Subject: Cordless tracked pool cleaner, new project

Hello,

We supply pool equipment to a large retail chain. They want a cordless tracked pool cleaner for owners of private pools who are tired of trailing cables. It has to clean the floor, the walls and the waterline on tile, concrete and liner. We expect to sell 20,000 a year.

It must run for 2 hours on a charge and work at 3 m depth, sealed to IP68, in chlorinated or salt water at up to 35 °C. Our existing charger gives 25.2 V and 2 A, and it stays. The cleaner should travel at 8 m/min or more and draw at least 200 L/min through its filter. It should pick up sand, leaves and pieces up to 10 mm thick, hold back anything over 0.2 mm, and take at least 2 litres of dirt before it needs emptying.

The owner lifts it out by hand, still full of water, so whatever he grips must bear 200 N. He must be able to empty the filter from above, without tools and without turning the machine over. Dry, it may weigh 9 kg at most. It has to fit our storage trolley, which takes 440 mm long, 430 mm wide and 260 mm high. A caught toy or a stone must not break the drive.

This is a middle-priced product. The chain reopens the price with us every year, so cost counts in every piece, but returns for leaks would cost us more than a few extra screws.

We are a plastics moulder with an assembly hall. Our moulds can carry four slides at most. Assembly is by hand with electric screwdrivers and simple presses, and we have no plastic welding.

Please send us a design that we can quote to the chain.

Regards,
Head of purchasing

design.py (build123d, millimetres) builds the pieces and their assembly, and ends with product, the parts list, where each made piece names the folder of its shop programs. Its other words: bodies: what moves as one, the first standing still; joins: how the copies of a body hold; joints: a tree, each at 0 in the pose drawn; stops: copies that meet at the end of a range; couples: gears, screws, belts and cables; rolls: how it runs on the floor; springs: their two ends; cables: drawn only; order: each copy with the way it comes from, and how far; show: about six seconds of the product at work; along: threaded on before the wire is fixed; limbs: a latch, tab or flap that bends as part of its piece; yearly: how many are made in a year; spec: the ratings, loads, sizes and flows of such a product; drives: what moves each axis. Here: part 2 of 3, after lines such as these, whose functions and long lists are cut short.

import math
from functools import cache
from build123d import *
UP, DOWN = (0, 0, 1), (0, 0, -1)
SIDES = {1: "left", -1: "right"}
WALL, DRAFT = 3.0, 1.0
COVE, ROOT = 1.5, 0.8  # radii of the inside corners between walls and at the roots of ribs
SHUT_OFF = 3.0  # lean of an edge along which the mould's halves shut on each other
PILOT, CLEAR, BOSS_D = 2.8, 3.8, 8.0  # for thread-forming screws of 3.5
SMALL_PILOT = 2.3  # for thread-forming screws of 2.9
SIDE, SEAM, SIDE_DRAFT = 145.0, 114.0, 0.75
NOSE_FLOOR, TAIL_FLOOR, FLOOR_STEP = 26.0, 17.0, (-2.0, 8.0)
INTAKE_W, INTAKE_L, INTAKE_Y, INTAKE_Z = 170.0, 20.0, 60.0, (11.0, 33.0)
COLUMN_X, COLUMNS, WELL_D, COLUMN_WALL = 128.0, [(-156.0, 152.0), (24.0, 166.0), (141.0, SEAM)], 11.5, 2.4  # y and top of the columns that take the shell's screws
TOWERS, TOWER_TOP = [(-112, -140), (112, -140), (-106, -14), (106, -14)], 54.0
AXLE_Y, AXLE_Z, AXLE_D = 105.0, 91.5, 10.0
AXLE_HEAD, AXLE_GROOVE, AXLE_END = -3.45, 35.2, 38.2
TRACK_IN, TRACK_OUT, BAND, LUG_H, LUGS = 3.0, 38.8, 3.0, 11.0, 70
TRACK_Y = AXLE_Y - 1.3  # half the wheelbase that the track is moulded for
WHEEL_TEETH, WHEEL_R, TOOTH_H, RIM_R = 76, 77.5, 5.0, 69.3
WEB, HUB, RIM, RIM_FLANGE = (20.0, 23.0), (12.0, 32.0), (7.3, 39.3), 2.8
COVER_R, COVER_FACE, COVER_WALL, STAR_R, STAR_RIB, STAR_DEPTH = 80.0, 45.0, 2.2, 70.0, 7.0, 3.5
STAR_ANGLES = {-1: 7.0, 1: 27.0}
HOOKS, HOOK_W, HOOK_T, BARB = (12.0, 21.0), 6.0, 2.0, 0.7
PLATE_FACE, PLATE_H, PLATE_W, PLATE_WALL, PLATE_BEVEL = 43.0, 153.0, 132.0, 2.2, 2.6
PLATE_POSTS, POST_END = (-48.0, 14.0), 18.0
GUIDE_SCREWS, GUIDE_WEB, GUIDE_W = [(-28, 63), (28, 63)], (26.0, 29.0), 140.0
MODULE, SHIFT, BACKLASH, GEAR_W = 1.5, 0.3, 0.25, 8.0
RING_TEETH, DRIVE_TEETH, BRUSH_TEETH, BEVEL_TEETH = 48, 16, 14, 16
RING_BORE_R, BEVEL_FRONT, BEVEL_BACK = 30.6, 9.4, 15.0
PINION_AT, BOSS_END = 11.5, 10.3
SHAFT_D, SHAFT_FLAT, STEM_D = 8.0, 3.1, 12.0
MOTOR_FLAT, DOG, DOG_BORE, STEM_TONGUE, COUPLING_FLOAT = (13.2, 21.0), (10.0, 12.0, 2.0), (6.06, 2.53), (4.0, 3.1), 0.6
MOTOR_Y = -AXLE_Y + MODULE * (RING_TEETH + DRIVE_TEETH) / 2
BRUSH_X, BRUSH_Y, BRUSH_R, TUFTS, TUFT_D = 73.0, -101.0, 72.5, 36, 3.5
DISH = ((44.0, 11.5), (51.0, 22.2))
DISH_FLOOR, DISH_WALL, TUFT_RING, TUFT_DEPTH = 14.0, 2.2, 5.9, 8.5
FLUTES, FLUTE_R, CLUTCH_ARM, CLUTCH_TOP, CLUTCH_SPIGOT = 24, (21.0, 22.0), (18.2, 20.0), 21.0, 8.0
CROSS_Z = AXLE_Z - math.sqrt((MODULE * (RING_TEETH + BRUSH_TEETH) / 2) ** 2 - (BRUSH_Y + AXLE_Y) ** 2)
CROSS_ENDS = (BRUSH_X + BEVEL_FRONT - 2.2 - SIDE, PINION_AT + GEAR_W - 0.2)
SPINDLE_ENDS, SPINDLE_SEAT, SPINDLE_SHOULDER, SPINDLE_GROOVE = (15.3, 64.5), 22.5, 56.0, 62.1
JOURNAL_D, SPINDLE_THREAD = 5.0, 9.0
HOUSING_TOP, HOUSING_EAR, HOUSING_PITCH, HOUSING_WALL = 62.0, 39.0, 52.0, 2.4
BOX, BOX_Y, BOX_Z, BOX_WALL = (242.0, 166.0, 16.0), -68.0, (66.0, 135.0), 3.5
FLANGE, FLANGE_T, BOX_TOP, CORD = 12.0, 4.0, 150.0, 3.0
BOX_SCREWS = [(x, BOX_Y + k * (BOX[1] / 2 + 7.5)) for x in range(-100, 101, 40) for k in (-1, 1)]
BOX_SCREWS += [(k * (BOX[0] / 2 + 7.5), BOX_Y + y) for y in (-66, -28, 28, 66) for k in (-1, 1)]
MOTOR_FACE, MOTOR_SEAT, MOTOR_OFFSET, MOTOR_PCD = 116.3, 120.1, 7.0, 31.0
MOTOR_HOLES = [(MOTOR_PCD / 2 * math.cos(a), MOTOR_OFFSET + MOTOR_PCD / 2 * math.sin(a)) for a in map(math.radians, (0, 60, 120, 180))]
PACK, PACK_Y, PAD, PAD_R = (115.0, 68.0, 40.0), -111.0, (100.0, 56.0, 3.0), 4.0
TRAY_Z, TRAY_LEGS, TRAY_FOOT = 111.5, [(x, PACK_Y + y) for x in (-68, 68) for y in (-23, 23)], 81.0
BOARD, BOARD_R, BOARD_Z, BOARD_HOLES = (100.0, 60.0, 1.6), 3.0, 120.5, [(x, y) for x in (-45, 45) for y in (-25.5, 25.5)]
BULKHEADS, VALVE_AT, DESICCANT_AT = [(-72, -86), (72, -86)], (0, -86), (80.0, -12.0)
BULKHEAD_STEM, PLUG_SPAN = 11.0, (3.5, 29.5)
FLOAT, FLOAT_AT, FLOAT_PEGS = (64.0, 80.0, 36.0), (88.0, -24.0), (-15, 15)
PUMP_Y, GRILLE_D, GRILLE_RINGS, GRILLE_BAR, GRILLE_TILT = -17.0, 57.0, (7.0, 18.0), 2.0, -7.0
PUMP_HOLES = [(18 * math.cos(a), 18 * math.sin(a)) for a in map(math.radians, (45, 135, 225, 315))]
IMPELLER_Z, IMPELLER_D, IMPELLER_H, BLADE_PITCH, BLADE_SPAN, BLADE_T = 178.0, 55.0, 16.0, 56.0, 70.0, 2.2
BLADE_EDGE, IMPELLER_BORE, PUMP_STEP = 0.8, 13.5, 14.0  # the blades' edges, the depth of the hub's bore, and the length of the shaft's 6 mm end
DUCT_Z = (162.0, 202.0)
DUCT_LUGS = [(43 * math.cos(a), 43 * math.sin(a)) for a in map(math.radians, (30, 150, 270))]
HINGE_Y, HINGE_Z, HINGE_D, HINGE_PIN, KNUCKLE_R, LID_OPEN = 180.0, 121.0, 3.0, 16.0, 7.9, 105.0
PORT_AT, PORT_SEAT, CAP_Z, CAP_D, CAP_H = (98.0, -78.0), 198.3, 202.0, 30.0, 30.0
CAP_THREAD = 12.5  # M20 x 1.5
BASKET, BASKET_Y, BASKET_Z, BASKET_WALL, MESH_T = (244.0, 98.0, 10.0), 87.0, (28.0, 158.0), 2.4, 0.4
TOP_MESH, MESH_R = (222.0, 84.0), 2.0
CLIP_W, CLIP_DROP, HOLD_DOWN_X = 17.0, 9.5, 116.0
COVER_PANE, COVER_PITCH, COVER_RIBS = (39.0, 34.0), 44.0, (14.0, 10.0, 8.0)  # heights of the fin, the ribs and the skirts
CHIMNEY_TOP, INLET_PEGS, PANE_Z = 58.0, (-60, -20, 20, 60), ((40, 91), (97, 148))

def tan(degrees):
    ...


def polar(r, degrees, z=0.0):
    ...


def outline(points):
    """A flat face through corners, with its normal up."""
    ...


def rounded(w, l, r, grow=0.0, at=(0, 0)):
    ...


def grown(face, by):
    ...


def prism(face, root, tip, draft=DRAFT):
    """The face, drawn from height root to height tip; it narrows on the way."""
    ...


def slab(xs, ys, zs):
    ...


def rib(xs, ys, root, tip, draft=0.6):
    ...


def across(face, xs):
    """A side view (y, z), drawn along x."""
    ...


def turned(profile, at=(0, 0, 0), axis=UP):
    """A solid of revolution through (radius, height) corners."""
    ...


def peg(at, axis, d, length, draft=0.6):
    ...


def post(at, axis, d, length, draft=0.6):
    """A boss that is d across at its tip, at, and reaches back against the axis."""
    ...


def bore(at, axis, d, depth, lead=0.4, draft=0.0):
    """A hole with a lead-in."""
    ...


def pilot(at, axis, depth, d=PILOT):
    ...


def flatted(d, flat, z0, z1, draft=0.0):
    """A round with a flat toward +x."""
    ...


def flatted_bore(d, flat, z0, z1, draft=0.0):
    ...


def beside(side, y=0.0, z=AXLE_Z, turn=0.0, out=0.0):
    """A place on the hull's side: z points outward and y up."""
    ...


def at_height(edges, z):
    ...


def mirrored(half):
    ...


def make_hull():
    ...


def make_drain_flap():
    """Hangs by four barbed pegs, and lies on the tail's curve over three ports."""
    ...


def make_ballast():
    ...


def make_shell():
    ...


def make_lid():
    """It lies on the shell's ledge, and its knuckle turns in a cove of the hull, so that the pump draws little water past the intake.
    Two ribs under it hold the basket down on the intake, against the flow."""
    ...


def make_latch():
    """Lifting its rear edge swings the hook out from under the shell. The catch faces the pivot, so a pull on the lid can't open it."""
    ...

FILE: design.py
def cap_blank():
    """As moulded, with the seat of a 20 x 1.5 O-ring in its mouth."""
    r = CAP_D / 2
    with BuildPart() as cap:
        add(turned([(0, 0), (r - 1.3, 0), (r - 1.6, 13), (r - 2.2, CAP_H), (0, CAP_H)]))
        fillet(cap.edges().group_by(Axis.Z)[-1], 3)
        add([peg(polar(r - 1.4, a), UP, 2.8, 12.5, 1) for a in range(0, 360, 20)])
        add([post(polar(r + 1.9, a, 13), DOWN, 9, CAP_H - 12, 1.5) for a in range(0, 360, 45)], mode=Mode.SUBTRACT)
        # The button that the tether's eye snaps over
        add(turned([(0, CAP_H), (3, CAP_H), (3, CAP_H + 1.8), (3.7, CAP_H + 1.8), (3.7, CAP_H + 2.3), (2.4, CAP_H + 3.4), (0, CAP_H + 3.4)]))
        room = [(0, 0), (11.9, 0), (11.9, 1.2), (9.3, 1.2), (9, CAP_H - 4), (8, CAP_H - 2.5), (1.2, CAP_H - 2.5), (1.1, CAP_H + 1.5), (0, CAP_H + 1.5)]
        add(turned(room), mode=Mode.SUBTRACT)
    return cap.part


def make_port_cap():
    with BuildPart() as cap:
        add(cap_blank())
        add([peg((0, 0, 0), UP, 20, CAP_THREAD, 0), peg((0, 0, 0), UP, 18.5, CAP_THREAD + 3, 0)], mode=Mode.SUBTRACT)
    return cap.part


def make_tether_eye():
    with BuildPart() as eye:
        with BuildSketch():
            Circle(5.2)
            with Locations((6, 0)):
                RectangleRounded(9, 5, 2)
            Circle(3.1, mode=Mode.SUBTRACT)
            with Locations((8, 0)):
                Circle(0.8, mode=Mode.SUBTRACT)
        extrude(amount=1.6)
    return eye.part


# ---------------------------------------------------------------- tracks, wheels and side plates
PITCH_R = WHEEL_R + BAND / 2
PITCH = 2 * math.pi * PITCH_R / WHEEL_TEETH
TEETH_IN = RIM[0] + 0.5


@cache
def arch():
    """Half the angle and the radius of the track's top run, which takes up the length of its teeth."""
    angle = 0.4
    for _ in range(60):
        angle *= ((2 * LUGS * PITCH - 2 * TRACK_Y - 2 * math.pi * PITCH_R) / (2 * TRACK_Y) - 1) ** 0.25 / (angle / math.sin(angle) - 1) ** 0.25
    return angle, PITCH_R + TRACK_Y / math.sin(angle)


def on_track(s):
    """A place on the track's pitch line, s from the middle of the bottom run; its y points outward."""
    angle, radius = arch()
    wrap, way, s = PITCH_R * (math.pi - angle), math.copysign(1, s), abs(s)
    if s <= TRACK_Y:
        point, heading = Vector(s, -PITCH_R), -90
    elif s <= TRACK_Y + wrap:
        heading = math.degrees((s - TRACK_Y) / PITCH_R) - 90
        point = Vector(TRACK_Y, 0) + polar(PITCH_R, heading)
    else:
        heading = 90 - math.degrees(angle - (s - TRACK_Y - wrap) / radius)
        point = Vector(0, -TRACK_Y / math.tan(angle)) + polar(radius, heading)
    return Pos(way * point.X, point.Y) * Rot(0, 0, way * (heading - 90))


def track_loop(out):
    wrap = PITCH_R * (math.pi - arch()[0])
    at = lambda s: (on_track(s) * Pos(0, out)).position
    ends = [Edge.make_three_point_arc(at(k * TRACK_Y), at(k * (TRACK_Y + wrap / 2)), at(k * (TRACK_Y + wrap))) for k in (-1, 1)]
    return Face(Wire([Edge.make_line(at(-TRACK_Y), at(TRACK_Y)), *ends, Edge.make_three_point_arc(at(TRACK_Y + wrap), at(LUGS * PITCH), at(-TRACK_Y - wrap))]))


def make_track():
    """Drawn at its moulded length, into the wheels: they stretch both runs by 1.25%, to about 7 N. Its teeth run between each wheel's flange and its cover."""
    inner, outer = -BAND / 2, BAND / 2
    with BuildPart() as lug:
        with BuildSketch(Plane.XY.offset(TRACK_IN)):
            Polygon((-2.1, 0), (2.1, 0), (1.1, outer + LUG_H), (-1.1, outer + LUG_H), align=None)
        extrude(amount=TRACK_OUT - TRACK_IN)
        chamfer(lug.edges().group_by(Axis.Z)[-1].sort_by(Axis.Y)[-1], 2.5)
    with BuildPart() as track:
        with BuildSketch(Plane.XY.offset(TRACK_IN)):
            add(track_loop(outer))
            add(track_loop(inner), mode=Mode.SUBTRACT)
        extrude(amount=TRACK_OUT - TRACK_IN)
        tooth = prism(outline([(-2.05, inner + 0.5), (2.05, inner + 0.5), (1.4, inner - TOOTH_H), (-1.4, inner - TOOTH_H)]), TEETH_IN, TRACK_OUT, 0)
        add([on_track(k * PITCH) * tooth for k in range(-LUGS, LUGS)])
        add([on_track(2 * k * PITCH) * lug.part for k in range(-LUGS // 2, LUGS // 2)])
    return track.part


def flank(teeth, shift, r):
    """Half the angle that an involute tooth takes at radius r."""
    involute = lambda a: math.tan(a) - a
    pitch_r, pressure = MODULE * teeth / 2, math.radians(20)
    thick = MODULE * (math.pi / 2 + 2 * shift * math.tan(pressure)) - BACKLASH / 2
    return math.degrees(thick / 2 / pitch_r + involute(pressure) - involute(math.acos(min(pitch_r * math.cos(pressure) / r, 1))))


def toothed(teeth, shift, virtual=None, lay=polar):
    """A gear's outline, with a tooth toward +x. A bevel gear has the teeth of its virtual spur gear."""
    count = virtual or teeth
    root, tip = MODULE * (count / 2 - 1.25 + shift), MODULE * (count / 2 + 1 + shift)
    base = max(MODULE * count / 2 * math.cos(math.radians(20)), root)
    edges = []
    for k in range(teeth):
        at = lambda r, way, step=0: lay(r, 360 * (k + step) / teeth + way * flank(count, shift, r) * count / teeth)
        for way in (-1, 1):
            edges.append(Edge.make_three_point_arc(at(base, way), at((base + tip) / 2, way), at(tip, way)))
            if base > root:
                edges.append(Edge.make_line(at(root, way), at(base, way)))
        edges += [Edge.make_line(at(tip, -1), at(tip, 1)), Edge.make_line(at(root, 1), at(root, -1, 1))]
    return Wire(edges)


def rim_teeth(z):
    less, root, tip = (z - RIM[0]) * tan(0.55), WHEEL_R - TOOTH_H - 0.2, WHEEL_R - 0.02
    tooth = [(root - less, -1.5 + less), (tip - less, -0.95 + less), (tip - less, 0.95 - less), (root - less, 1.5 - less)]
    return Wire.make_polygon([Vector(*p, z).rotate(Axis.Z, 360 * k / WHEEL_TEETH) for k in range(WHEEL_TEETH) for p in tooth])


def hook_places():
    return [Pos(x, k * HOOKS[1]) * Rot(0, 0, 90 - 90 * k) for x in (-HOOKS[0], HOOKS[0]) for k in (-1, 1)]


def wheel_hollow(end, web):
    """The room between hub and rim, on one side of the web."""
    with BuildPart() as hollow:
        add(turned([(8.9, end), (RIM_R + 0.2, end), (RIM_R, web), (9.1, web)]))
        fillet(at_height(hollow.edges(), web).filter_by(GeomType.CIRCLE), COVE)
    return hollow.part


def wheel(geared):
    back = RIM[0] - RIM_FLANGE
    with BuildPart() as disc:
        add(Solid.make_loft([rim_teeth(z) for z in RIM], ruled=True))
        # The flange that keeps the track off the body
        add(turned([(0, back), (WHEEL_R - 0.6, back), (WHEEL_R, back + 0.6), (WHEEL_R, RIM[0]), (0, RIM[0])]))
        add([wheel_hollow(end, web) for end, web in zip((back - 1, RIM[1] + 1), WEB)], mode=Mode.SUBTRACT)
        add([peg((0, 0, z), way, 20, 10, 0) for z, way in zip(HUB, (DOWN, UP))], mode=Mode.SUBTRACT)
        add([Rot(0, 0, a) * rib((8, RIM_R + 1), (-1, 1), WEB[1] - 1, HUB[1] - 1) for a in range(30, 360, 60)])
        fillet([e for e in disc.edges(Select.NEW) if e.center().Z < HUB[1] - 2], ROOT)
        if geared:
            with BuildSketch(Plane.XY.offset(WEB[0])):
                add(Face(toothed(RING_TEETH, -SHIFT)))
                Circle(RING_BORE_R, mode=Mode.SUBTRACT)
            extrude(amount=-GEAR_W, dir=UP)
            fillet([e for e in at_height(disc.edges(), WEB[0]).filter_by(GeomType.CIRCLE) if abs(e.radius - RING_BORE_R) < 0.01], COVE)
        # Seats of the bushes, windows for the cover's hooks, and drains
        add([bore((0, 0, z), way, 12, 10) for z, way in zip(HUB, (UP, DOWN))], mode=Mode.SUBTRACT)
        add([place * slab((-HOOK_W / 2 - 0.2, HOOK_W / 2 + 0.2), (-HOOK_T / 2 - 1.2, HOOK_T / 2), WEB) for place in hook_places()], mode=Mode.SUBTRACT)
        with PolarLocations(RIM_R - 6, 6):
            Hole(3.5)
    return disc.part


def make_drive_wheel():
    return wheel(True)


def make_idler_wheel():
    return wheel(False)


def star_pockets(grow):
    """Six kites, and the six sectors between the star's points."""
    knee, point = Vector(29, 12.7), Vector(STAR_R - 0.5, 2.2)
    kite = outline([(11.5, -2.6), (knee.X, -knee.Y), (point.X, -point.Y), (point.X, point.Y), (knee.X, knee.Y), (11.5, 2.6)])
    normal = (point - knee).normalized().cross(Vector(DOWN))
    reach = normal.dot(knee) + STAR_RIB
    apex = reach / normal.dot(polar(1, 30))
    half = 30 - math.degrees(math.atan2(normal.Y, normal.X) - math.acos(reach / STAR_R))
    a, b = polar(STAR_R, 30 - half), polar(STAR_R, 30 + half)
    sector = Face(Wire([Edge.make_line(polar(apex, 30), a), Edge.make_three_point_arc(a, polar(STAR_R, 30), b), Edge.make_line(b, polar(apex, 30))]))
    pockets = [prism(grown(face, grow), COVER_FACE, COVER_FACE - STAR_DEPTH - grow, 12) for face in (kite, sector)]
    return [Rot(0, 0, a) * pocket for a in range(0, 360, 60) for pocket in pockets]


def make_wheel_cover():
    back = RIM[1]
    with BuildPart() as room:
        add(turned([(0, back), (COVER_R - 3.2, back), (COVER_R - 7, COVER_FACE - COVER_WALL), (0, COVER_FACE - COVER_WALL)]))
        add(star_pockets(COVER_WALL), mode=Mode.SUBTRACT)
    with BuildPart() as cover:
        add(turned([(0, back), (COVER_R, back), (COVER_R, back + 1.3), (COVER_R - 6.3, COVER_FACE), (0, COVER_FACE)]))
        add([room.part, *star_pockets(0)], mode=Mode.SUBTRACT)
        # Tabs that centre it in the rim, and hooks that snap through the web
        add([Rot(0, 0, a) * rib((RIM_R - 2, RIM_R - 0.1), (-3, 3), back + 1, back - 3.5, 3) for a in range(30, 360, 60)])
        t, catch = HOOK_T / 2, WEB[0] - 0.05
        barb = across(outline([(0, catch), (t + BARB - 0.2, catch), (t + BARB, catch - 0.2), (t + BARB, catch - 0.9), (0.3, catch - 3.2), (0, catch - 3.2)]), (-2.6, 2.6))
        add([place * (rib((-HOOK_W / 2, HOOK_W / 2), (-t - 0.2, t + 0.1), back + 1, catch - 3.2) + barb) for place in hook_places()])
    return cover.part


def make_stub_axle():
    """Headed and knurled, with a groove to DIN 6799"""
    r = AXLE_D / 2
    with BuildPart() as axle:
        add(turned([(0, AXLE_HEAD - 3), (7.5, AXLE_HEAD - 3), (8, AXLE_HEAD - 2.5), (8, AXLE_HEAD), (r, AXLE_HEAD), (r, AXLE_GROOVE), (4, AXLE_GROOVE),
                    (4, AXLE_GROOVE + 1.05), (r, AXLE_GROOVE + 1.05), (r, AXLE_END - 0.6), (r - 0.6, AXLE_END), (0, AXLE_END)]))
    return axle.part


def plate_outline(inset):
    h, w = PLATE_H / 2 - inset, PLATE_W / 2 - inset
    with BuildSketch() as sketch:
        Rectangle(2 * w, 2 * h)
        with Locations((-AXLE_Y, 0), (AXLE_Y, 0)):
            Circle(COVER_R + 2 + inset, mode=Mode.SUBTRACT)
    return sketch.face()


def plate_pockets(grow):
    coffin = [(6.5, 3), (16.5, 50), (7, 69.5)]
    return [prism(grown(outline(mirrored([(x, k * y) for x, y in coffin])), grow), PLATE_FACE, PLATE_FACE - 3 - grow, 12) for k in (-1, 1)]


def plate_hollow(back):
    with BuildPart() as hollow:
        with BuildSketch(Plane.XY.offset(back)) as plan:
            add(plate_outline(PLATE_WALL + 1.1))
            fillet(plan.vertices(), COVE)
        extrude(amount=PLATE_FACE - PLATE_WALL - back, taper=2)
        fillet(hollow.edges().group_by(Axis.Z)[-1], PLATE_WALL / 2)
    return hollow.part


def make_side_plate():
    back, top = TRACK_OUT + 0.6, PLATE_H / 2
    with BuildPart() as plate:
        add(prism(plate_outline(0), back, PLATE_FACE, 2))
        # A bevel along each wheel, and a rounded upper edge
        flare = [(0, PLATE_FACE - PLATE_BEVEL), (COVER_R + 2, PLATE_FACE - PLATE_BEVEL), (COVER_R + 3 + PLATE_BEVEL, PLATE_FACE + 1), (0, PLATE_FACE + 1)]
        fillet(plate.edges().group_by(Axis.Z)[-1].sort_by(Axis.Y)[-1], PLATE_BEVEL)
        add([turned(flare, (k * AXLE_Y, 0, 0)) for k in (-1, 1)], mode=Mode.SUBTRACT)
        add(plate_hollow(back), mode=Mode.SUBTRACT)
        add(plate_pockets(PLATE_WALL))
        fillet(at_height(plate.edges(Select.NEW), PLATE_FACE - PLATE_WALL).filter_by(lambda e: e.length > 20), ROOT)
        add(rib((-PLATE_W / 2, PLATE_W / 2), (top - 2.4, top), back, back - 5))
        fillet([e for e in at_height(plate.edges(), back) if abs(e.center().Y - top + 2.4) < 0.01], ROOT)
        add(plate_pockets(0), mode=Mode.SUBTRACT)
        # The arrow that says which way is up
        add(prism(outline(mirrored([(0.5, 24), (0.5, 50), (2.6, 43), (3.6, 43.3), (0, 55)])), PLATE_FACE - 3.1, PLATE_FACE - 2.6, 0))
        seats = [(0, z, POST_END, PLATE_FACE - 4.5) for z in PLATE_POSTS] + [(x, y, GUIDE_WEB[1], PLATE_FACE - 1.5) for x, y in GUIDE_SCREWS]
        add([post((x, y, z), DOWN, BOSS_D - 0.5, root - z) for x, y, z, root in seats])
        add([pilot((x, y, z), UP, root - z - 0.5) for x, y, z, root in seats], mode=Mode.SUBTRACT)
    return plate.part


def make_track_guide():
    """A shoe under the track's arched top run"""
    angle, radius = arch()
    r, centre = radius - BAND / 2 - TOOTH_H - 0.02, (0, -TRACK_Y / math.tan(angle), 0)
    low, tip = GUIDE_SCREWS[0][1] - 7, RIM[0] + 4.5
    with BuildPart() as guide:
        with BuildSketch(Plane.XY.offset(GUIDE_WEB[0])):
            with Locations(centre):
                Circle(r - 1)
            with Locations((0, low + 30)):
                Rectangle(GUIDE_W, 60, mode=Mode.INTERSECT)
            with Locations((-AXLE_Y, 0), (AXLE_Y, 0)):
                Circle(WHEEL_R + 2.5, mode=Mode.SUBTRACT)
            with Locations(*GUIDE_SCREWS):
                Circle(CLEAR / 2, mode=Mode.SUBTRACT)
        extrude(amount=GUIDE_WEB[1] - GUIDE_WEB[0])
        shoe = turned([(r, GUIDE_WEB[1]), (r - 0.2, tip), (r - 2.8, tip), (r - 3, GUIDE_WEB[1])], centre)
        add(shoe & rib((-GUIDE_W / 2, GUIDE_W / 2), (0, 120), GUIDE_WEB[1], tip))
        fillet(at_height(guide.edges(), GUIDE_WEB[0]).filter_by(lambda e: e.geom_type == GeomType.CIRCLE and r - 4 < e.radius < r - 2), COVE)
        add([rib((x - 1, x + 1), (low + 2, centre[1] + r - 2), GUIDE_WEB[0] + 1, tip + 2) for x in (-15, 15)])
        fillet([e for e in guide.edges(Select.NEW) if e.bounding_box().size.X < 1], ROOT)
        # Ramps that lead the track's teeth onto it
        ramp = [(x, centre[1] + math.sqrt((r - drop) ** 2 - x ** 2)) for x, drop in ((GUIDE_W / 2 - 12, -0.3), (GUIDE_W / 2 + 1, 1.7), (GUIDE_W / 2 + 1, -3))]
        add([prism(outline([(k * x, y) for x, y in ramp]), GUIDE_WEB[1], tip, -0.7) for k in (-1, 1)], mode=Mode.SUBTRACT)
    return guide.part


# ---------------------------------------------------------------- gears and brushes
DOG_Z = [MOTOR_FACE - SIDE + z for z in MOTOR_FLAT]
STEM_END = DOG_Z[1] + 0.5 + STEM_TONGUE[1]
BRUSH_BORE = (SHAFT_D - 0.025, SHAFT_FLAT)  # diameter and flat


def pinion_blank():
    """As moulded, with grinding stock on its stem."""
    top, (thick, high) = PINION_AT + GEAR_W, STEM_TONGUE
    with BuildPart() as pinion:
        add(Solid.make_loft([Pos(0, 0, z) * toothed(DRIVE_TEETH, SHIFT + more) for z, more in ((PINION_AT, -0.14), (top, 0))], ruled=True))
        add(post((0, 0, STEM_END - high), DOWN, STEM_D + 0.2, PINION_AT - STEM_END + high))
        cheek = [(thick / 2, STEM_END), (thick / 2, STEM_END - high + 0.4), (thick / 2 - 0.4, STEM_END - high), (STEM_D, STEM_END - high), (STEM_D, STEM_END)]
        add([across(outline([(k * y, z) for y, z in cheek]), (-STEM_D, STEM_D)) for k in (-1, 1)], mode=Mode.SUBTRACT)
        add([peg((0, 0, top), DOWN, 15.5, GEAR_W - 3), peg((0, 0, top), DOWN, 7, top - STEM_END - 2.5)], mode=Mode.SUBTRACT)
    return pinion.part


def make_drive_pinion():
    """Its ground stem runs in a bush in the hull's side and ends in the tongue of an Oldham coupling. It is shut in between that bush and the wheel's web"""
    with BuildPart() as pinion:
        add(pinion_blank())
        add(Pos(0, 0, DOG_Z[1]) * ring(STEM_D + 2, STEM_D, PINION_AT - DOG_Z[1]), mode=Mode.SUBTRACT)
    return pinion.part


def make_motor_dog():
    """Slips over the motor's flatted shaft, up to the flat's end"""
    with BuildPart() as dog:
        add(prism(rounded(*DOG), *DOG_Z, 0))
        add(flatted_bore(*DOG_BORE, *DOG_Z), mode=Mode.SUBTRACT)
    return dog.part


def make_coupling_block():
    """Slides on the dog one way and on the pinion's tongue the other, so that the box may sit 0.6 off the pinion's axis and load neither gearbox nor seal"""
    (w, l, r), mouth, floor, end = DOG, DOG_Z[0] - 0.3, DOG_Z[1] + 0.2, STEM_END - 0.3
    window, half = (w + 0.1, l + 2 * COUPLING_FLOAT, r - 0.2), STEM_TONGUE[0] / 2 + 0.05
    with BuildPart() as block:
        add(prism(rounded(*window, 2.9), mouth, end))
        add([prism(rounded(*window), mouth, floor, 0), prism(rounded(*window, 0.5), mouth, mouth + 0.6, 45)], mode=Mode.SUBTRACT)
        add(across(outline(mirrored([(half, floor), (half, end - 0.5), (half + 0.5, end)])), (-w, w)), mode=Mode.SUBTRACT)
    return block.part


def make_brush_pinion():
    with BuildPart() as pinion:
        with BuildSketch(Plane.XY.offset(PINION_AT)):
            add(Face(toothed(BRUSH_TEETH, SHIFT)))
        extrude(amount=GEAR_W, dir=UP)
        add(flatted_bore(*BRUSH_BORE, PINION_AT, PINION_AT + GEAR_W), mode=Mode.SUBTRACT)
    return pinion.part


def bevel_blank():
    r = MODULE * BEVEL_TEETH / 2
    inner = r * math.sqrt(2) - 0.02
    return turned([(0, -BEVEL_FRONT), (inner - BEVEL_FRONT, -BEVEL_FRONT), (inner - 7, -7), (r + 2, 2 - r), (r - 1.6, -r - 1.6), (r - 1.6, -BEVEL_BACK), (0, -BEVEL_BACK)])


def make_bevel_gear():
    """A mitre gear, with the apex of its cones at the origin"""
    half = math.sqrt(0.5)
    section = lambda depth: toothed(BEVEL_TEETH, 0, BEVEL_TEETH / half, lambda r, a: polar(r * half * depth / (MODULE * BEVEL_TEETH - r * half), a, -depth))
    with BuildPart() as gear:
        add(Solid.make_loft([section(6), section(BEVEL_BACK + 1)], ruled=True) & bevel_blank())
        add(turned([(6.2, -BEVEL_BACK), (8.2, -BEVEL_BACK), (8, 2.8 - BEVEL_BACK), (6.4, 2.8 - BEVEL_BACK)]), mode=Mode.SUBTRACT)
        add(flatted_bore(SHAFT_D + 0.08, SHAFT_FLAT + 0.05, -BEVEL_BACK, -BEVEL_FRONT), mode=Mode.SUBTRACT)
    return gear.part


CROSS_GROOVE = BRUSH_X + BEVEL_FRONT - 0.75 - SIDE
CROSS_FLATS = ((CROSS_ENDS[0], BRUSH_X + BEVEL_BACK - SIDE), (PINION_AT, CROSS_ENDS[1]))
SPINDLE_FLATS = ((SPINDLE_ENDS[0], SPINDLE_SEAT), (CROSS_Z - BEVEL_BACK, SPINDLE_SHOULDER))


def make_cross_shaft():
    """With a groove to DIN 6799"""
    (a, b), r = CROSS_ENDS, SHAFT_D / 2
    with BuildPart() as shaft:
        add(turned([(0, a), (r - 0.4, a), (r, a + 0.4), (r, CROSS_GROOVE), (3, CROSS_GROOVE), (3, CROSS_GROOVE + 0.75), (r, CROSS_GROOVE + 0.75), (r, b - 0.4), (r - 0.4, b), (0, b)]))
        add([slab((SHAFT_FLAT, r + 1), (-r, r), span) for span in CROSS_FLATS], mode=Mode.SUBTRACT)
    return shaft.part


def make_brush_spindle():
    """Tapped M4 below, with a groove to DIN 6799 above"""
    (a, b), r, j, t = SPINDLE_ENDS, SHAFT_D / 2, JOURNAL_D / 2, SPINDLE_ENDS[0] + SPINDLE_THREAD
    with BuildPart() as spindle:
        add(turned([(0, a), (r - 0.4, a), (r, a + 0.4), (r, SPINDLE_SHOULDER - 0.4), (r - 0.4, SPINDLE_SHOULDER), (j, SPINDLE_SHOULDER), (j, SPINDLE_GROOVE), (j - 0.5, SPINDLE_GROOVE),
                    (j - 0.5, SPINDLE_GROOVE + 0.75), (j, SPINDLE_GROOVE + 0.75), (j, b - 0.4), (j - 0.4, b), (0, b)]))
        add([slab((SHAFT_FLAT, r + 1), (-r, r), span) for span in SPINDLE_FLATS], mode=Mode.SUBTRACT)
        add(turned([(0, a), (2, a), (2, t), (1.65, t), (1.65, t + 3), (0, t + 4)]), mode=Mode.SUBTRACT)
    return spindle.part


def housing_body(inset):
    return prism(rounded(43, 39, 6, -inset, (4.5, 0)), NOSE_FLOOR + WALL + 0.3, HOUSING_TOP - inset)


def housing_dome(inset):
    with BuildPart() as dome:
        add(housing_body(inset))
        fillet(dome.edges().group_by(Axis.Z)[-1], 1.5 * HOUSING_WALL - inset)
    return dome.part


def under_ears():
    return prism(rounded(11, HOUSING_PITCH + 11, 5), HOUSING_EAR, NOSE_FLOOR + WALL + 0.3, -SHUT_OFF)


def shaft_window():
    top = CROSS_Z + 5
    return across(outline(mirrored([(5 + top * tan(SHUT_OFF), 0), (5, top)])), (20, 30))


def make_gear_housing():
    """Covers a pair of bevel gears and is the spindle's upper bearing"""
    with BuildPart() as housing:
        add(housing_dome(0))
        add(prism(rounded(11, HOUSING_PITCH + 11, 5), HOUSING_EAR, HOUSING_EAR + WALL))
        add(rib((-7, 7), (-19.8, 19.8), HOUSING_EAR, NOSE_FLOOR) & under_ears())
        add(housing_dome(HOUSING_WALL), mode=Mode.SUBTRACT)
        add(post((0, 0, SPINDLE_SHOULDER + 0.1), DOWN, 10, 4.5))
        add([shaft_window(), bore((0, 0, SPINDLE_SHOULDER + 0.1), UP, JOURNAL_D + 0.2, 8)], mode=Mode.SUBTRACT)
        add([peg((0, k * HOUSING_PITCH / 2, HOUSING_EAR), UP, CLEAR, WALL, 0) for k in (-1, 1)], mode=Mode.SUBTRACT)
    return housing.part


def tuft_seat():
    """Where a tuft leaves the hub's cone, and the way it points."""
    a, b = (Vector(r, 0, z) for r, z in DISH)
    return a + (b - a).normalized() * TUFT_RING / 2, Vector(b.Z - a.Z, 0, a.X - b.X).normalized()


def flutes(z):
    """The wavy wall that the clutch's noses lie in, with a hollow toward +x."""
    grow = (z - DISH_FLOOR) * tan(0.6)
    return Wire.make_polygon([polar(FLUTE_R[1 - k % 2] + grow, 180 * k / FLUTES, z) for k in range(2 * FLUTES)])


def brush_dish():
    """A deep ring takes the tufts in blind holes, with their staples lying along it. The dish is loose on the clutch's spigot, and is driven through its flutes."""
    (r0, z0), (r1, z1) = DISH
    at, way = tuft_seat()
    half, deep = TUFT_RING / 2, TUFT_DEPTH + 0.3 * TUFT_D + 1.5

    def by_tuft(up, back):
        return tuple(at + Vector(-way.Z, 0, way.X) * up - way * back)[::2]

    def down_to(z, back):
        return by_tuft((z - at.Z + way.Z * back) / way.X, back)

    under = [(0, z0), down_to(z0, deep - DISH_WALL), by_tuft(-half, deep - DISH_WALL), (r0, z0)]
    top = [(r1, z1), (r1, z1 + 0.8), down_to(z1 + 0.8, DISH_WALL), by_tuft(half, DISH_WALL), by_tuft(half, deep - 1.5), by_tuft(half - 1.5, deep), down_to(DISH_FLOOR, deep), (0, DISH_FLOOR)]
    with BuildPart() as hub:
        add(turned(under + top))
        add(peg((0, 0, DISH_FLOOR), UP, 2 * FLUTE_R[1] + 4, CLUTCH_TOP - DISH_FLOOR))
        web = Plane.XZ.location * prism(outline([(FLUTE_R[1] + 1, DISH_FLOOR - 1), down_to(DISH_FLOOR - 1, deep - 1), down_to(CLUTCH_TOP - 1, deep - 1), (FLUTE_R[1] + 1, CLUTCH_TOP - 1)]), -1, 1, 0)
        add([Rot(0, 0, a) * (web & rib((0, r0), (-0.9, 0.9), z0, CLUTCH_TOP)) for a in range(30, 360, 60)])
        add(Solid.make_loft([flutes(z) for z in (DISH_FLOOR, CLUTCH_TOP)], ruled=True), mode=Mode.SUBTRACT)
        add(bore((0, 0, DISH_FLOOR), DOWN, CLUTCH_SPIGOT + 0.2, DISH_FLOOR - z0), mode=Mode.SUBTRACT)
        # Drains
        with PolarLocations(27.3, 6):
            Hole(2.25)
        with PolarLocations(13, 2, 90):
            Hole(2.25)
    return hub.part


def make_brush_hub():
    at, way = tuft_seat()
    hole = turned([(0, -1), (TUFT_D / 2, -1), (TUFT_D / 2, TUFT_DEPTH), (0, TUFT_DEPTH + 0.3 * TUFT_D)], at, -way)
    with BuildPart() as hub:
        add(brush_dish())
        add([Rot(0, 0, 360 * k / TUFTS) * hole for k in range(TUFTS)], mode=Mode.SUBTRACT)
    return hub.part

def make_brush_clutch():
    """Keyed on the spindle. Its four springy arms lie slack in the hub's flutes and ratchet over them either way at about 0.3 N m, so that a caught brush strips no gear"""
    (inner, outer), under, foot, top = CLUTCH_ARM, DISH_FLOOR + 0.1, DISH[0][1] - 0.1, SPINDLE_SEAT - 0.2
    lean = (CLUTCH_TOP - under) * tan(0.6)
    with BuildPart() as clutch:
        add(turned([(inner + lean, under), (outer - lean, under), (outer, CLUTCH_TOP), (inner, CLUTCH_TOP)]))
        add([Rot(0, 0, a) * prism(outline([(0, 0), polar(30, 66), polar(30, 114)]), under, CLUTCH_TOP, 0.6) for a in (0, 180)], mode=Mode.SUBTRACT)
        add(rib((-inner - 1, inner + 1), (-1.7, 1.7), CLUTCH_TOP, under))
        tip = FLUTE_R[1] + lean - 0.05
        nose = outline([(inner + 0.7, -1.7), (tip - 0.7, -1.6), (tip, 0), (tip - 0.7, 1.6), (inner + 0.7, 1.7)])
        add([Rot(0, 0, a) * prism(nose, CLUTCH_TOP, under, 0.6) for a in (60, 120, 240, 300)])
        spigot = CLUTCH_SPIGOT / 2
        add(turned([(0, foot), (spigot - 0.4, foot), (spigot, foot + 0.4), (spigot, under), (6.9, under), (7, CLUTCH_TOP), (6.95, top), (0, top)]))
        add(flatted_bore(SHAFT_D + 0.08, SHAFT_FLAT + 0.05, SPINDLE_ENDS[0], top)[::2], mode=Mode.SUBTRACT)
        Hole(2.15)
    return clutch.part


def make_bristle_tuft():
    at, way = tuft_seat()
    with BuildPart() as tuft:
        add(turned([(0, -TUFT_DEPTH), (TUFT_D / 2 + 0.04, -TUFT_DEPTH), (TUFT_D / 2 + 0.04, 0.1), (2.5, 2), (6.2, 38), (0, 38)], at, way))
        add(slab((0, BRUSH_R - 0.2), (-10, 10), (0.1, 30)), mode=Mode.INTERSECT)
    return tuft.part


# ---------------------------------------------------------------- sealed box and pump
def box_plan(grow):
    return rounded(*BOX, grow, (0, BOX_Y))


def at_motor(side, x):
    return beside(side, MOTOR_Y, out=x - SIDE)


def box_side_holes(side):
    """The gearbox's pilot, the seat of a 6 x 14 x 5 shaft seal, and four spot-faced holes."""
    place = at_motor(side, MOTOR_FACE)
    holes = [turned([(0, -1), (6.05, -1), (6.05, 6.5), (7, 6.5), (7, 11.6), (7.5, 12.2), (0, 12.2)])]
    holes += [turned([(0, -1), (1.6, -1), (1.6, MOTOR_SEAT - MOTOR_FACE), (3.6, MOTOR_SEAT - MOTOR_FACE), (3.6, 6), (0, 6)], (x, y, 0)) for x, y in MOTOR_HOLES]
    return [place * hole for hole in holes]


def flange_notches(end, way):
    """Room at the corners for the hull's columns."""
    return [peg((s * COLUMN_X, y, end), way, WELL_D + 2 * COLUMN_WALL + 2.8, FLANGE_T, DRAFT) for s in SIDES for y, _ in COLUMNS[:-1]]


def make_motor_box():
    (bottom, top), floor = BOX_Z, BOX_Z[0] + BOX_WALL
    with BuildPart() as box:
        add(prism(box_plan(0), top - FLANGE_T, bottom))
        fillet(box.edges().group_by(Axis.Z)[0], 4)
        under_flange = box.edges().group_by(Axis.Z)[-1]
        add(prism(box_plan(FLANGE), top, top - FLANGE_T))
        fillet(under_flange, COVE)
        add([prism(box_plan(-BOX_WALL), top, floor), *flange_notches(top - FLANGE_T, UP)], mode=Mode.SUBTRACT)
        fillet(at_height(box.edges(), floor), COVE)
        add(prism(box_plan(2.5), top, top - 2.3, 0) - prism(box_plan(-1.5), top, top - 2.3, 0), mode=Mode.SUBTRACT)
        fillet(at_height(box.edges(), top - 2.3), 0.5)
        # Outside: screw bosses, feet, ribs against the water's pressure, and the seals' bosses
        add([post((x, y, top - 11.5), DOWN, BOSS_D - 0.5, 8) for x, y in BOX_SCREWS])
        add([post((x, y, TOWER_TOP), DOWN, BOSS_D, bottom - TOWER_TOP + 1) for x, y in TOWERS])
        add([rib((-96, 96), (y - 1.1, y + 1.1), bottom + 1, bottom - 6) for y in (-64, -38, -14)] + [rib((x - 1.3, x + 1.3), (-141, 10), bottom + 1, bottom - 12) for x in range(-45, 46, 30)])
        fillet(at_height(box.edges(Select.NEW), bottom), ROOT)
        add([at_motor(s, MOTOR_FACE) * post((0, 0, 12.2), UP, 19.5, 10) for s in SIDES])
        fillet(box.edges(Select.NEW), ROOT)
        # Inside: the square ribs that each gearbox seats on, one on each side of every screw; the tray's bosses, the pack's cradle and the desiccant's clip
        add([at_motor(s, MOTOR_FACE) * slab((x - 1, x + 1), (floor - AXLE_Z, MOTOR_OFFSET + high), (0, 2))
             for s in SIDES for u, high in ((4.9, 17), (11.6, 16), (18.3, 4)) for x in (-u, u)])
        add([post((x, y, TRAY_FOOT), UP, BOSS_D, TRAY_FOOT - floor + 1) for x, y in TRAY_LEGS])
        cradle = [rib((s * (PACK[0] / 2 + 0.2), s * (PACK[0] / 2 + 2.4)), (PACK_Y - 15, PACK_Y + 15), floor - 1, floor + 12) for s in SIDES]
        cradle += [rib((x - 1.1, x + 1.1), (PACK_Y - PACK[1] / 2 - 3.5, PACK_Y - PACK[1] / 2 - 0.1), floor - 1, floor + 20) for x in (-35, 35)]
        add(cradle + [rib((-30, 30), (PACK_Y + PACK[1] / 2 + 0.2, PACK_Y + PACK[1] / 2 + 2.4), floor - 1, floor + 12)])
        x, y = DESICCANT_AT
        add([rib((x - 12, x + 12), (y + k * 4.6, y + k * 6.8), floor - 1, floor + 18) for k in (-1, 1)])
        holes = [pilot((x, y, top), DOWN, 9.8) for x, y in BOX_SCREWS] + [pilot((x, y, TOWER_TOP), UP, 11.5) for x, y in TOWERS]
        add(holes + [pilot((x, y, TRAY_FOOT), DOWN, 11.5) for x, y in TRAY_LEGS] + box_side_holes(1) + box_side_holes(-1), mode=Mode.SUBTRACT)
    return box.part


def make_box_gasket():
    with BuildPart() as gasket:
        path = box_plan(0.5).outer_wire()
        add(Solid.sweep(Face(Wire.make_circle(CORD / 2, Plane(path @ 0, z_dir=path % 0))), path))
    return gasket.part


def make_box_cover():
    seat, under = BOX_Z[1], BOX_TOP - BOX_WALL
    with BuildPart() as cover:
        add(prism(box_plan(-2.3), seat + 1, BOX_TOP))
        fillet(cover.edges().group_by(Axis.Z)[-1], 3)
        add([prism(box_plan(FLANGE), seat, seat + FLANGE_T), prism(box_plan(-BOX_WALL - 0.2), seat + 1, seat - 3, 4)])
        add([prism(box_plan(-5.6), seat - 3, under), *flange_notches(seat + FLANGE_T, DOWN)], mode=Mode.SUBTRACT)
        add([peg((0, PUMP_Y, under + 2), UP, 26, 8.7)] + [post((x, PUMP_Y + y, DUCT_Z[0]), UP, BOSS_D, 13) for x, y in DUCT_LUGS])
        add([rib((-112, 112), (y - 1.1, y + 1.1), BOX_TOP - 1, BOX_TOP + 6) for y in (-68, -104)])
        # Deep ribs inside bear the water's pressure at 3 m
        add([rib((s * x - 1.3, s * x + 1.3), (BOX_Y - BOX[1] / 2 + 4.6, BOX_Y + BOX[1] / 2 - 4.6), under + 1, seat - 2.5) for s in SIDES for x in (32, 56, 92)])
        add([peg((s * FLOAT_AT[0], FLOAT_AT[1] + y, BOX_TOP - 1), UP, 4.4, 13) for s in SIDES for y in FLOAT_PEGS])
        # The pump motor's pilot, and the seat of an 8 x 19 x 7 shaft seal
        holes = [turned([(0, 0), (11.05, 0), (11.05, 2.1), (7.5, 2.1), (7.5, 3.2), (9.5, 3.2), (9.5, 10.2), (10, 10.7), (0, 10.7)], (0, PUMP_Y, under))]
        holes += [peg((x, PUMP_Y + y, BOX_TOP), DOWN, 4.3, BOX_WALL, 0) for x, y in PUMP_HOLES] + [peg((x, y, BOX_TOP), DOWN, 12.3, BOX_WALL) for x, y in BULKHEADS + [VALVE_AT]]
        holes += [peg((x, y, seat + FLANGE_T), DOWN, CLEAR, FLANGE_T, 0) for x, y in BOX_SCREWS] + [pilot((x, PUMP_Y + y, DUCT_Z[0]), DOWN, 11.5) for x, y in DUCT_LUGS]
        add(holes, mode=Mode.SUBTRACT)
    return cover.part


def make_battery_pad():
    with BuildPart() as pad:
        with BuildSketch():
            RectangleRounded(*PAD[:2], PAD_R)
        extrude(amount=PAD[2])
    return pad.part


def tray_wells():
    return [post((x, y, TRAY_FOOT + WALL), DOWN, 8, 32, DRAFT) for x, y in TRAY_LEGS]


def make_board_tray():
    """Clamps the pack through its pad, and carries the main board."""
    with BuildPart() as tray:
        with BuildSketch(Plane.XY.offset(TRAY_Z)):
            with Locations((0, PACK_Y)):
                RectangleRounded(154, 64, 6)
        extrude(amount=2.5)
        add([post((x, y, TRAY_FOOT), DOWN, 12.4, TRAY_Z - TRAY_FOOT + 1, DRAFT) for x, y in TRAY_LEGS])
        add([post((x, PACK_Y + y, BOARD_Z), UP, 6.5, BOARD_Z - TRAY_Z - 1) for x, y in BOARD_HOLES])
        add([rib((-60, 60), (PACK_Y + y - 0.9, PACK_Y + y + 0.9), TRAY_Z + 1, TRAY_Z + 5) for y in (-18, 0, 18)])
        holes = [peg((x, y, TRAY_FOOT), UP, CLEAR, WALL, 0) for x, y in TRAY_LEGS] + [pilot((x, PACK_Y + y, BOARD_Z), DOWN, 9, SMALL_PILOT) for x, y in BOARD_HOLES]
        add(holes + tray_wells(), mode=Mode.SUBTRACT)
    return tray.part


def make_main_board():
    with BuildPart() as board:
        with BuildSketch():
            RectangleRounded(*BOARD[:2], BOARD_R)
            with Locations(*BOARD_HOLES):
                Circle(1.6, mode=Mode.SUBTRACT)
        extrude(amount=BOARD[2])
    return board.part


def screw_surface(radii, heights, span, taper=0.0):
    """A piece of right-handed screw about the impeller's axis, between two radii and two heights above the blade's middle. Its ends are thinner by the share taper."""
    sections = []
    for k in range(-3, 4):
        turn, middle = span * k / 6, IMPELLER_H / 2 - 1 + BLADE_PITCH * span * k / 6 / 360
        low, high = (middle + h * (1 - taper * (k / 3) ** 4) for h in heights)
        sections.append(Wire.make_polygon([polar(r, turn, z) for r, z in zip((*radii, *radii[::-1]), (low, low, high, high))]))
    return Solid.make_loft(sections)


def make_impeller():
    """Pumps upward when it turns clockwise, seen from above. Its screw clamps the floor of its bore on the shaft's end."""
    with BuildPart() as impeller:
        add(turned([(0, 0), (7, 0), (6.85, IMPELLER_H - 2), (5, IMPELLER_H), (0, IMPELLER_H)]))
        blade = screw_surface((6, IMPELLER_D / 2), (-BLADE_T / 2, BLADE_T / 2), BLADE_SPAN, 1 - BLADE_EDGE / BLADE_T)
        add([Rot(0, 0, a) * blade for a in range(0, 360, 90)])
        add(flatted_bore(6.3, 2.65, 0, IMPELLER_BORE, 0.6)[:2], mode=Mode.SUBTRACT)
        Hole(1.7)
    return impeller.part


def make_pump_duct():
    r, (foot, top) = GRILLE_D / 2, DUCT_Z
    with BuildPart() as duct:
        with BuildSketch(Plane.XZ):
            with BuildLine():
                mouth = RadiusArc((r + 7, foot), (r + 0.3, foot + 9), 9.5)
                back = RadiusArc((r + 9.5, foot + WALL - 0.2), (r + 2.7, foot + 10), 7.5)
                Polyline(mouth @ 1, (r, top), (r + 1.9, top), (r + 2.4, top - 1), back @ 1)
                Polyline(mouth @ 0, (r + 9.5, foot), back @ 0)
            make_face()
        revolve(axis=Axis.Z)
        with BuildSketch(Plane.XY.offset(foot)):
            for x, y in DUCT_LUGS:
                SlotCenterPoint((x * 0.97, y * 0.97), (x, y), 11)
            Circle(r + 7.5, mode=Mode.SUBTRACT)
            with Locations(*DUCT_LUGS):
                Circle(CLEAR / 2, mode=Mode.SUBTRACT)
        extrude(amount=WALL)
    return duct.part


def make_float():
    with BuildPart() as block:
        add(prism(rounded(*FLOAT[:2], 8), 0, FLOAT[2], 2))
        fillet(block.edges().group_by(Axis.Z)[-1], 3)
        add([bore((0, y, 0), UP, 4.1, 13, draft=0.6) for y in FLOAT_PEGS], mode=Mode.SUBTRACT)
    return block.part


# ---------------------------------------------------------------- filter basket
BASKET_H = BASKET_Z[1] - BASKET_Z[0]
BASKET_FLARE = BASKET_H * tan(DRAFT)
CLIP_X = BASKET[0] / 2 + BASKET_FLARE + 2.6
INLET_Y = INTAKE_Y - BASKET_Y
INLET_HINGE = INLET_Y - 9


def basket_body(inset):
    return prism(rounded(*BASKET, BASKET_FLARE - inset), BASKET_H, inset)


def chimney(grow):
    return prism(rounded(INTAKE_W, INTAKE_L, 5, WALL + 0.4 + grow, (0, INLET_Y)), 0, CHIMNEY_TOP - BASKET_Z[0] - BASKET_WALL + grow)


def basket_walls():
    """Each wall's place at the basket's bottom edge, with y up the wall and z outward; its mesh's width; the middles and the width of its panes."""
    long, short = (BASKET[1] / 2, 222, range(-88, 89, 44), 39), (BASKET[0] / 2, 76, (-18, 18), 31)
    return [(Rot(0, 0, a) * Pos(0, -half) * Rot(90 + DRAFT, 0, 0), *rest) for a, (half, *rest) in zip((0, 90, 180, 270), (long, short, long, short))]


def basket_panes(place, middles, width):
    return [place * prism(rounded(width, b - a, 3, at=(x, (a + b) / 2 - BASKET_Z[0])), 0.5, -BASKET_WALL - 0.01, 5) for x in middles for a, b in PANE_Z]


MESH_SPAN = (PANE_Z[0][0] - 3 - BASKET_Z[0], PANE_Z[1][1] + 3 - BASKET_Z[0])


def mesh(width, height):
    with BuildPart() as cloth:
        with BuildSketch():
            RectangleRounded(width, height, MESH_R)
        extrude(amount=MESH_T)
    return cloth.part


def mesh_place(wall):
    return wall * Pos(0, sum(MESH_SPAN) / 2, -BASKET_WALL)


def make_side_mesh():
    return mesh(basket_walls()[0][1], MESH_SPAN[1] - MESH_SPAN[0])


def make_end_mesh():
    return mesh(basket_walls()[1][1], MESH_SPAN[1] - MESH_SPAN[0])


def make_top_mesh():
    return mesh(*TOP_MESH)


def basket_meshes():
    return [mesh_place(place) * mesh(width, MESH_SPAN[1] - MESH_SPAN[0]) for place, width, *_ in basket_walls()]


def make_basket():
    """Moulded over its four panels of mesh. Its chimney drops over the intake's throat."""
    top = CHIMNEY_TOP - BASKET_Z[0]
    with BuildPart() as basket:
        add([basket_body(0), prism(rounded(*BASKET, BASKET_FLARE + 2.5), BASKET_H, BASKET_H - 2.5, 0)])
        add(basket_body(BASKET_WALL), mode=Mode.SUBTRACT)
        add(chimney(BASKET_WALL))
        # The ribs that the cover's clips catch under
        add([rib((s * (BASKET[0] / 2 + 1.5), s * (CLIP_X - 0.12)), (y - 0.9, y + 0.9), BASKET_H - 1, BASKET_H - CLIP_DROP) for s in SIDES for y in (-6, 0, 6)])
        holes = [chimney(0), prism(rounded(INTAKE_W - 4, 18, 4, at=(0, INLET_Y + 3.5)), top - 3, top, 0)] + [peg((x, INLET_HINGE, top), DOWN, 3, 3, 0) for x in INLET_PEGS]
        add(holes + [pane for place, _, *panes in basket_walls() for pane in basket_panes(place, *panes)], mode=Mode.SUBTRACT)
        add(basket_meshes(), mode=Mode.SUBTRACT)
    return basket.part


def make_basket_cover():
    """Ribbed, so that neither the pump's pull on a clogged mesh nor a full basket hanging from its fin bows it off the rim."""
    (fin, ribs, skirt), rim, end = COVER_RIBS, BASKET[1] / 2 + BASKET_FLARE + 2.8, 2.5 * COVER_PITCH
    with BuildPart() as cover:
        with BuildSketch():
            RectangleRounded(2 * CLIP_X + 5, 2 * rim + 4, 17)
            with GridLocations(COVER_PITCH, COVER_PITCH, 5, 2):
                RectangleRounded(*COVER_PANE, 3, mode=Mode.SUBTRACT)
            with GridLocations(2 * CLIP_X - 1.8, 0, 2, 1):
                Rectangle(2.2, CLIP_W + 1, mode=Mode.SUBTRACT)
        extrude(amount=BASKET_WALL)
        # The basket's rim lies between a lip and two skirts
        add(prism(rounded(*BASKET, BASKET_FLARE - BASKET_WALL - 0.25), 0, -5, 2) - prism(rounded(*BASKET, BASKET_FLARE - BASKET_WALL - 2), -5, 0))
        add([rib((-end, end), (k * rim, k * (rim + 2)), 0, -skirt, 2) for k in (-1, 1)])
        # The fin that lifts the basket, a rib along each side, and ribs across
        add(rib((-end, end), (-1.2, 1.2), BASKET_WALL, BASKET_WALL + fin))
        add([rib((-end, end), (k * COVER_PITCH - 1, k * COVER_PITCH + 1), BASKET_WALL, BASKET_WALL + ribs) for k in (-1, 1)])
        with GridLocations(COVER_PITCH, 0, 6, 1):
            add(rib((-0.95, 0.95), (-COVER_PITCH - 0.5, COVER_PITCH + 0.5), BASKET_WALL, BASKET_WALL + ribs - 1))
        # A clip at each end
        with BuildSketch(Plane.XZ) as clips:
            catch = -CLIP_DROP - 0.2
            Polygon(*[(CLIP_X + x, z) for x, z in ((0.2, 0), (0.05, catch), (-0.85, catch), (-0.85, catch - 0.6), (0.4, catch - 3.3), (1.45, catch - 3.3), (1.65, 0))], align=None)
            mirror(about=Plane.YZ)
        add(extrude(clips.sketch, CLIP_W / 2, both=True, mode=Mode.PRIVATE) & rib((-SIDE, SIDE), (-CLIP_W / 2, CLIP_W / 2), 0, catch - 4, SHUT_OFF))
        add(make_top_mesh(), mode=Mode.SUBTRACT)
    return cover.part


def make_inlet_flap():
    """Lifts in the pump's flow, and keeps the dirt in when that stops."""
    with BuildPart() as flap:
        with BuildSketch():
            with Locations((0, 9.5)):
                RectangleRounded(INTAKE_W + 4, 28, 3)
        extrude(amount=1.2)
        stem = [(0, 0), (1.5, 0), (1.5, BASKET_WALL), (2.1, BASKET_WALL), (1, BASKET_WALL + 3), (0, BASKET_WALL + 3)]
        add([turned(stem, (x, 0, 0), DOWN) for x in INLET_PEGS])
    return flap.part


# ---------------------------------------------------------------- bought parts
def ring(outer, inner, height):
    with BuildPart() as part:
        with BuildSketch():
            Circle(outer / 2)
            Circle(inner / 2, mode=Mode.SUBTRACT)
        extrude(amount=height)
    return part.part


def pan_screw(d, length, head, high, point):
    with BuildPart() as screw:
        tip = [(0, -length), (0.1 * d, -length), (d / 2, 0.8 * d - length)] if point else [(0, -length), (0.39 * d, -length), (d / 2, 0.12 * d - length)]
        add(turned(tip + [(d / 2, 0), (head / 2, 0), (head / 2, 0.55 * high), (0.32 * head, high), (0, high)]))
        with Locations((0, 0, high)):
            Box(0.5 * head, 0.12 * head, high, mode=Mode.SUBTRACT)
            Box(0.12 * head, 0.5 * head, high, mode=Mode.SUBTRACT)
    return screw.part


def nut(d, flats, high):
    with BuildPart() as part:
        with BuildSketch():
            RegularPolygon(flats / 2, 6, major_radius=False)
            Circle(d / 2, mode=Mode.SUBTRACT)
        extrude(amount=high)
    return part.part


def e_clip(groove, outer, thick):
    with BuildPart() as clip:
        add(ring(outer, groove, thick))
        add(slab((0, outer), (-0.43 * groove, 0.43 * groove), (0, thick)), mode=Mode.SUBTRACT)
    return clip.part


def bush(d, length, flange):
    """Its flange stands on z = 0, and its sleeve points down."""
    with BuildPart() as part:
        add(turned([(d / 2 + 0.04, 1), (flange / 2, 1), (flange / 2, 0), (d / 2 + 1.045, 0), (d / 2 + 1.045, 0.3 - length), (d / 2 + 0.7, -length), (d / 2 + 0.04, -length)]))
    return part.part


def shaft_seal(d, outer, high):
    """Drawn as fitted; its rubber jacket comes 0.25 oversize"""
    with BuildPart() as seal:
        add(turned([(outer / 2 - 0.3, 0), (outer / 2 + 0.045, 0.5), (outer / 2 + 0.045, high), (outer / 2 - 1.2, high), (outer / 2 - 1.2, 1.5), (d / 2 + 1.4, 1.5), (d / 2 + 1.4, high - 0.5), (d / 2, high - 1), (d / 2, 0.5), (d / 2 + 0.5, 0)]))
    return seal.part


def make_bulkhead():
    """M12 x 1.5 stem, and an M8 x 1 barrel to IEC 61076-2-104."""
    with BuildPart() as socket:
        add(turned([(0, -BULKHEAD_STEM), (6, -BULKHEAD_STEM), (6, PLUG_SPAN[0]), (4, PLUG_SPAN[0]), (4, PLUG_SPAN[0] + 7), (0, PLUG_SPAN[0] + 7)]))
        add(nut(11, 17, PLUG_SPAN[0]))
    return socket.part


def make_relief_valve():
    """M12 x 1.5 stem."""
    with BuildPart() as valve:
        add(turned([(0, -BULKHEAD_STEM), (6, -BULKHEAD_STEM), (6, 3), (8, 3), (8, 8), (7, 9), (0, 9)]))
        add(nut(11, 17, 3))
    return valve.part


def make_lead_plug():
    foot, top = PLUG_SPAN
    with BuildPart() as plug:
        add(turned([(4, foot), (5.2, foot), (5.2, foot + 9), (4.6, foot + 9), (4.6, top - 8), (2.8, top), (0, top), (0, foot + 7.5), (4, foot + 7.5)]))
    return plug.part


def make_drive_motor():
    """37 mm gearbox on a 36 mm can. The origin is on the output shaft, in the mounting face."""
    with BuildPart() as motor:
        add(turned([(0, 0), (18.5, 0), (18.5, -28), (18, -28), (18, -79), (17, -80), (0, -80)], (0, MOTOR_OFFSET, 0)))
        add(peg((0, 0, 0), UP, 12, 6, 0))
        add([peg((0, 0, 6), DOWN, 6.06, 18, 0)] + [peg((x, y, 0), DOWN, 3, 6, 0) for x, y in MOTOR_HOLES], mode=Mode.SUBTRACT)
    return motor.part


def make_drive_motor_shaft():
    with BuildPart() as shaft:
        add(turned([(0, -12), (3, -12), (3, MOTOR_FLAT[1] - 0.4), (2.6, MOTOR_FLAT[1]), (0, MOTOR_FLAT[1])]))
        add(slab((2.5, 4), (-4, 4), MOTOR_FLAT), mode=Mode.SUBTRACT)
    return shaft.part


PUMP_FACE = BOX_TOP - BOX_WALL
PUMP_SHAFT_END = IMPELLER_Z + IMPELLER_BORE - PUMP_FACE


def make_pump_motor():
    with BuildPart() as motor:
        add(turned([(0, 2), (11, 2), (11, 0), (25, 0), (25, -63), (23, -65), (11, -65), (11, -69), (0, -69)]))
        add([peg((0, 0, 2), DOWN, 8.06, 62, 0)] + [peg((x, y, 0), DOWN, 4, 8, 0) for x, y in PUMP_HOLES], mode=Mode.SUBTRACT)
    return motor.part


def make_pump_motor_shaft():
    end, step = PUMP_SHAFT_END, PUMP_SHAFT_END - PUMP_STEP
    with BuildPart() as shaft:
        add(turned([(0, -60), (4, -60), (4, step - 0.4), (3.6, step), (3, step), (3, end), (1.5, end), (1.5, end - 8), (0, end - 8)]))
        add(slab((2.5, 4), (-4, 4), (step, end)), mode=Mode.SUBTRACT)
    return shaft.part


def make_battery_pack():
    """Two layers of six 18650 cells in a sleeve."""
    with BuildPart() as pack:
        with BuildSketch(Plane.XZ):
            with Locations((0, PACK[2] / 2)):
                RectangleRounded(PACK[0], PACK[2], 9.5)
        extrude(amount=PACK[1] / 2, both=True)
    return pack.part


def make_desiccant():
    with BuildPart() as bag:
        Box(40, 9.6, 30, align=(Align.CENTER, Align.CENTER, Align.MIN))
        fillet(bag.edges(), 3)
    return bag.part


def make_charging_socket():
    """M16 x 1.5 stem with a flat, M20 x 1.5 barrel for the cap, and two pins in a keyed well."""
    top = CAP_Z - PORT_SEAT
    with BuildPart() as socket:
        add(turned([(0, -19), (6.5, -19), (6.5, -12), (8, -12), (8, 0), (13.5, 0), (13.5, top), (10, top), (10, top + 9.5), (9.4, top + 10), (0, top + 10)]))
        add([slab((7.3, 9), (-8, 8), (-12, 0)), flatted(12, 5, top + 2, top + 10)], mode=Mode.SUBTRACT)
        add([peg((0, y, top + 2), UP, 1.6, 6, 0) for y in (-2.5, 2.5)])
    return socket.part


def make_hinge_pin():
    r = HINGE_D / 2
    with BuildPart() as pin:
        add(turned([(0, 0), (r - 0.3, 0), (r, 0.3), (r, HINGE_PIN / 2), (r + 0.045, HINGE_PIN / 2 + 0.5), (r + 0.045, HINGE_PIN - 0.3), (r - 0.3, HINGE_PIN), (0, HINGE_PIN)]))
    return pin.part


def make_cap_seal():
    with BuildPart() as seal:
        Torus(10.75, 0.75)
    return seal.part


# ---------------------------------------------------------------- how the gears stand
def wheel_turn(side, end):
    """A wheel's angle: the nearest to its star's at which its teeth lie between the track's."""
    step = 360 / WHEEL_TEETH
    mesh_angle = side * end * math.degrees((PITCH / 2 - TRACK_Y) / PITCH_R)
    return mesh_angle + step * round((STAR_ANGLES[end] - mesh_angle) / step)


def pinion_turn(side, y, z, teeth):
    toward = math.degrees(math.atan2(z - AXLE_Z, side * (y + AXLE_Y)))
    return toward + 180 + 180 / teeth + (toward - wheel_turn(side, -1)) * RING_TEETH / teeth


def at_wheel(side, end, out=0.0):
    return beside(side, end * AXLE_Y, turn=wheel_turn(side, end), out=out)


def at_drive(side, out=0.0):
    return beside(side, MOTOR_Y, turn=pinion_turn(side, MOTOR_Y, AXLE_Z, DRIVE_TEETH), out=out)


def at_cross(side, out=0.0):
    return beside(side, BRUSH_Y, CROSS_Z, pinion_turn(side, BRUSH_Y, CROSS_Z, BRUSH_TEETH), out)


def at_brush(side, z=0.0):
    return Pos(side * BRUSH_X, BRUSH_Y, z) * Rot(0, 0, pinion_turn(side, BRUSH_Y, CROSS_Z, BRUSH_TEETH) + 90 + 180 / BEVEL_TEETH)


FLIP = Rot(180, 0, 0)
WHEELS = [(s, end) for s in SIDES for end in (-1, 1)]
BASKET_PLACE = Pos(0, BASKET_Y, BASKET_Z[0])
CAP_PLACE = Pos(*PORT_AT, CAP_Z)
FLOOR = BOX_Z[0] + BOX_WALL

if __name__ == "__main__":
    screw, long_screw, small_screw = pan_screw(3.5, 13, 6.6, 2.9, True), pan_screw(3.5, 32, 6.6, 2.9, True), pan_screw(2.9, 9.5, 5.5, 2.4, True)
    shell_screw, brush_screw = pan_screw(3.5, 16, 6.6, 2.9, True), pan_screw(4, 12, 8, 3.1, False)
    m3, m4, ballast_screw = pan_screw(3, 8, 5.6, 2.4, False), pan_screw(4, 10, 8, 3.1, False), pan_screw(3.5, 19, 6.6, 2.9, True)
    track, drive_wheel, idler_wheel, cover, axle = make_track(), make_drive_wheel(), make_idler_wheel(), make_wheel_cover(), make_stub_axle()
    plate, guide, flap, ballast, foam = make_side_plate(), make_track_guide(), make_drain_flap(), make_ballast(), make_float()
    drive_pinion, brush_pinion, bevel, housing = make_drive_pinion(), make_brush_pinion(), make_bevel_gear(), make_gear_housing()
    cross_shaft, spindle, hub, tuft = make_cross_shaft(), make_brush_spindle(), make_brush_hub(), make_bristle_tuft()
    dog, coupling, clutch = make_motor_dog(), make_coupling_block(), make_brush_clutch()
    motor, motor_shaft, pin = make_drive_motor(), make_drive_motor_shaft(), make_hinge_pin()
    wheel_bush, shaft_bush, stem_bush, drive_seal = bush(AXLE_D, 9, 18), bush(SHAFT_D, 6, 15), bush(STEM_D, 11, 20), shaft_seal(6, 14, 5)
    side_mesh, end_mesh = make_side_mesh(), make_end_mesh()
    assembly = Compound(children=[
        make_hull(),  # Hull-1
        make_shell(),  # Shell-1
        make_lid(),  # Lid-1
        make_latch(),  # Latch-1
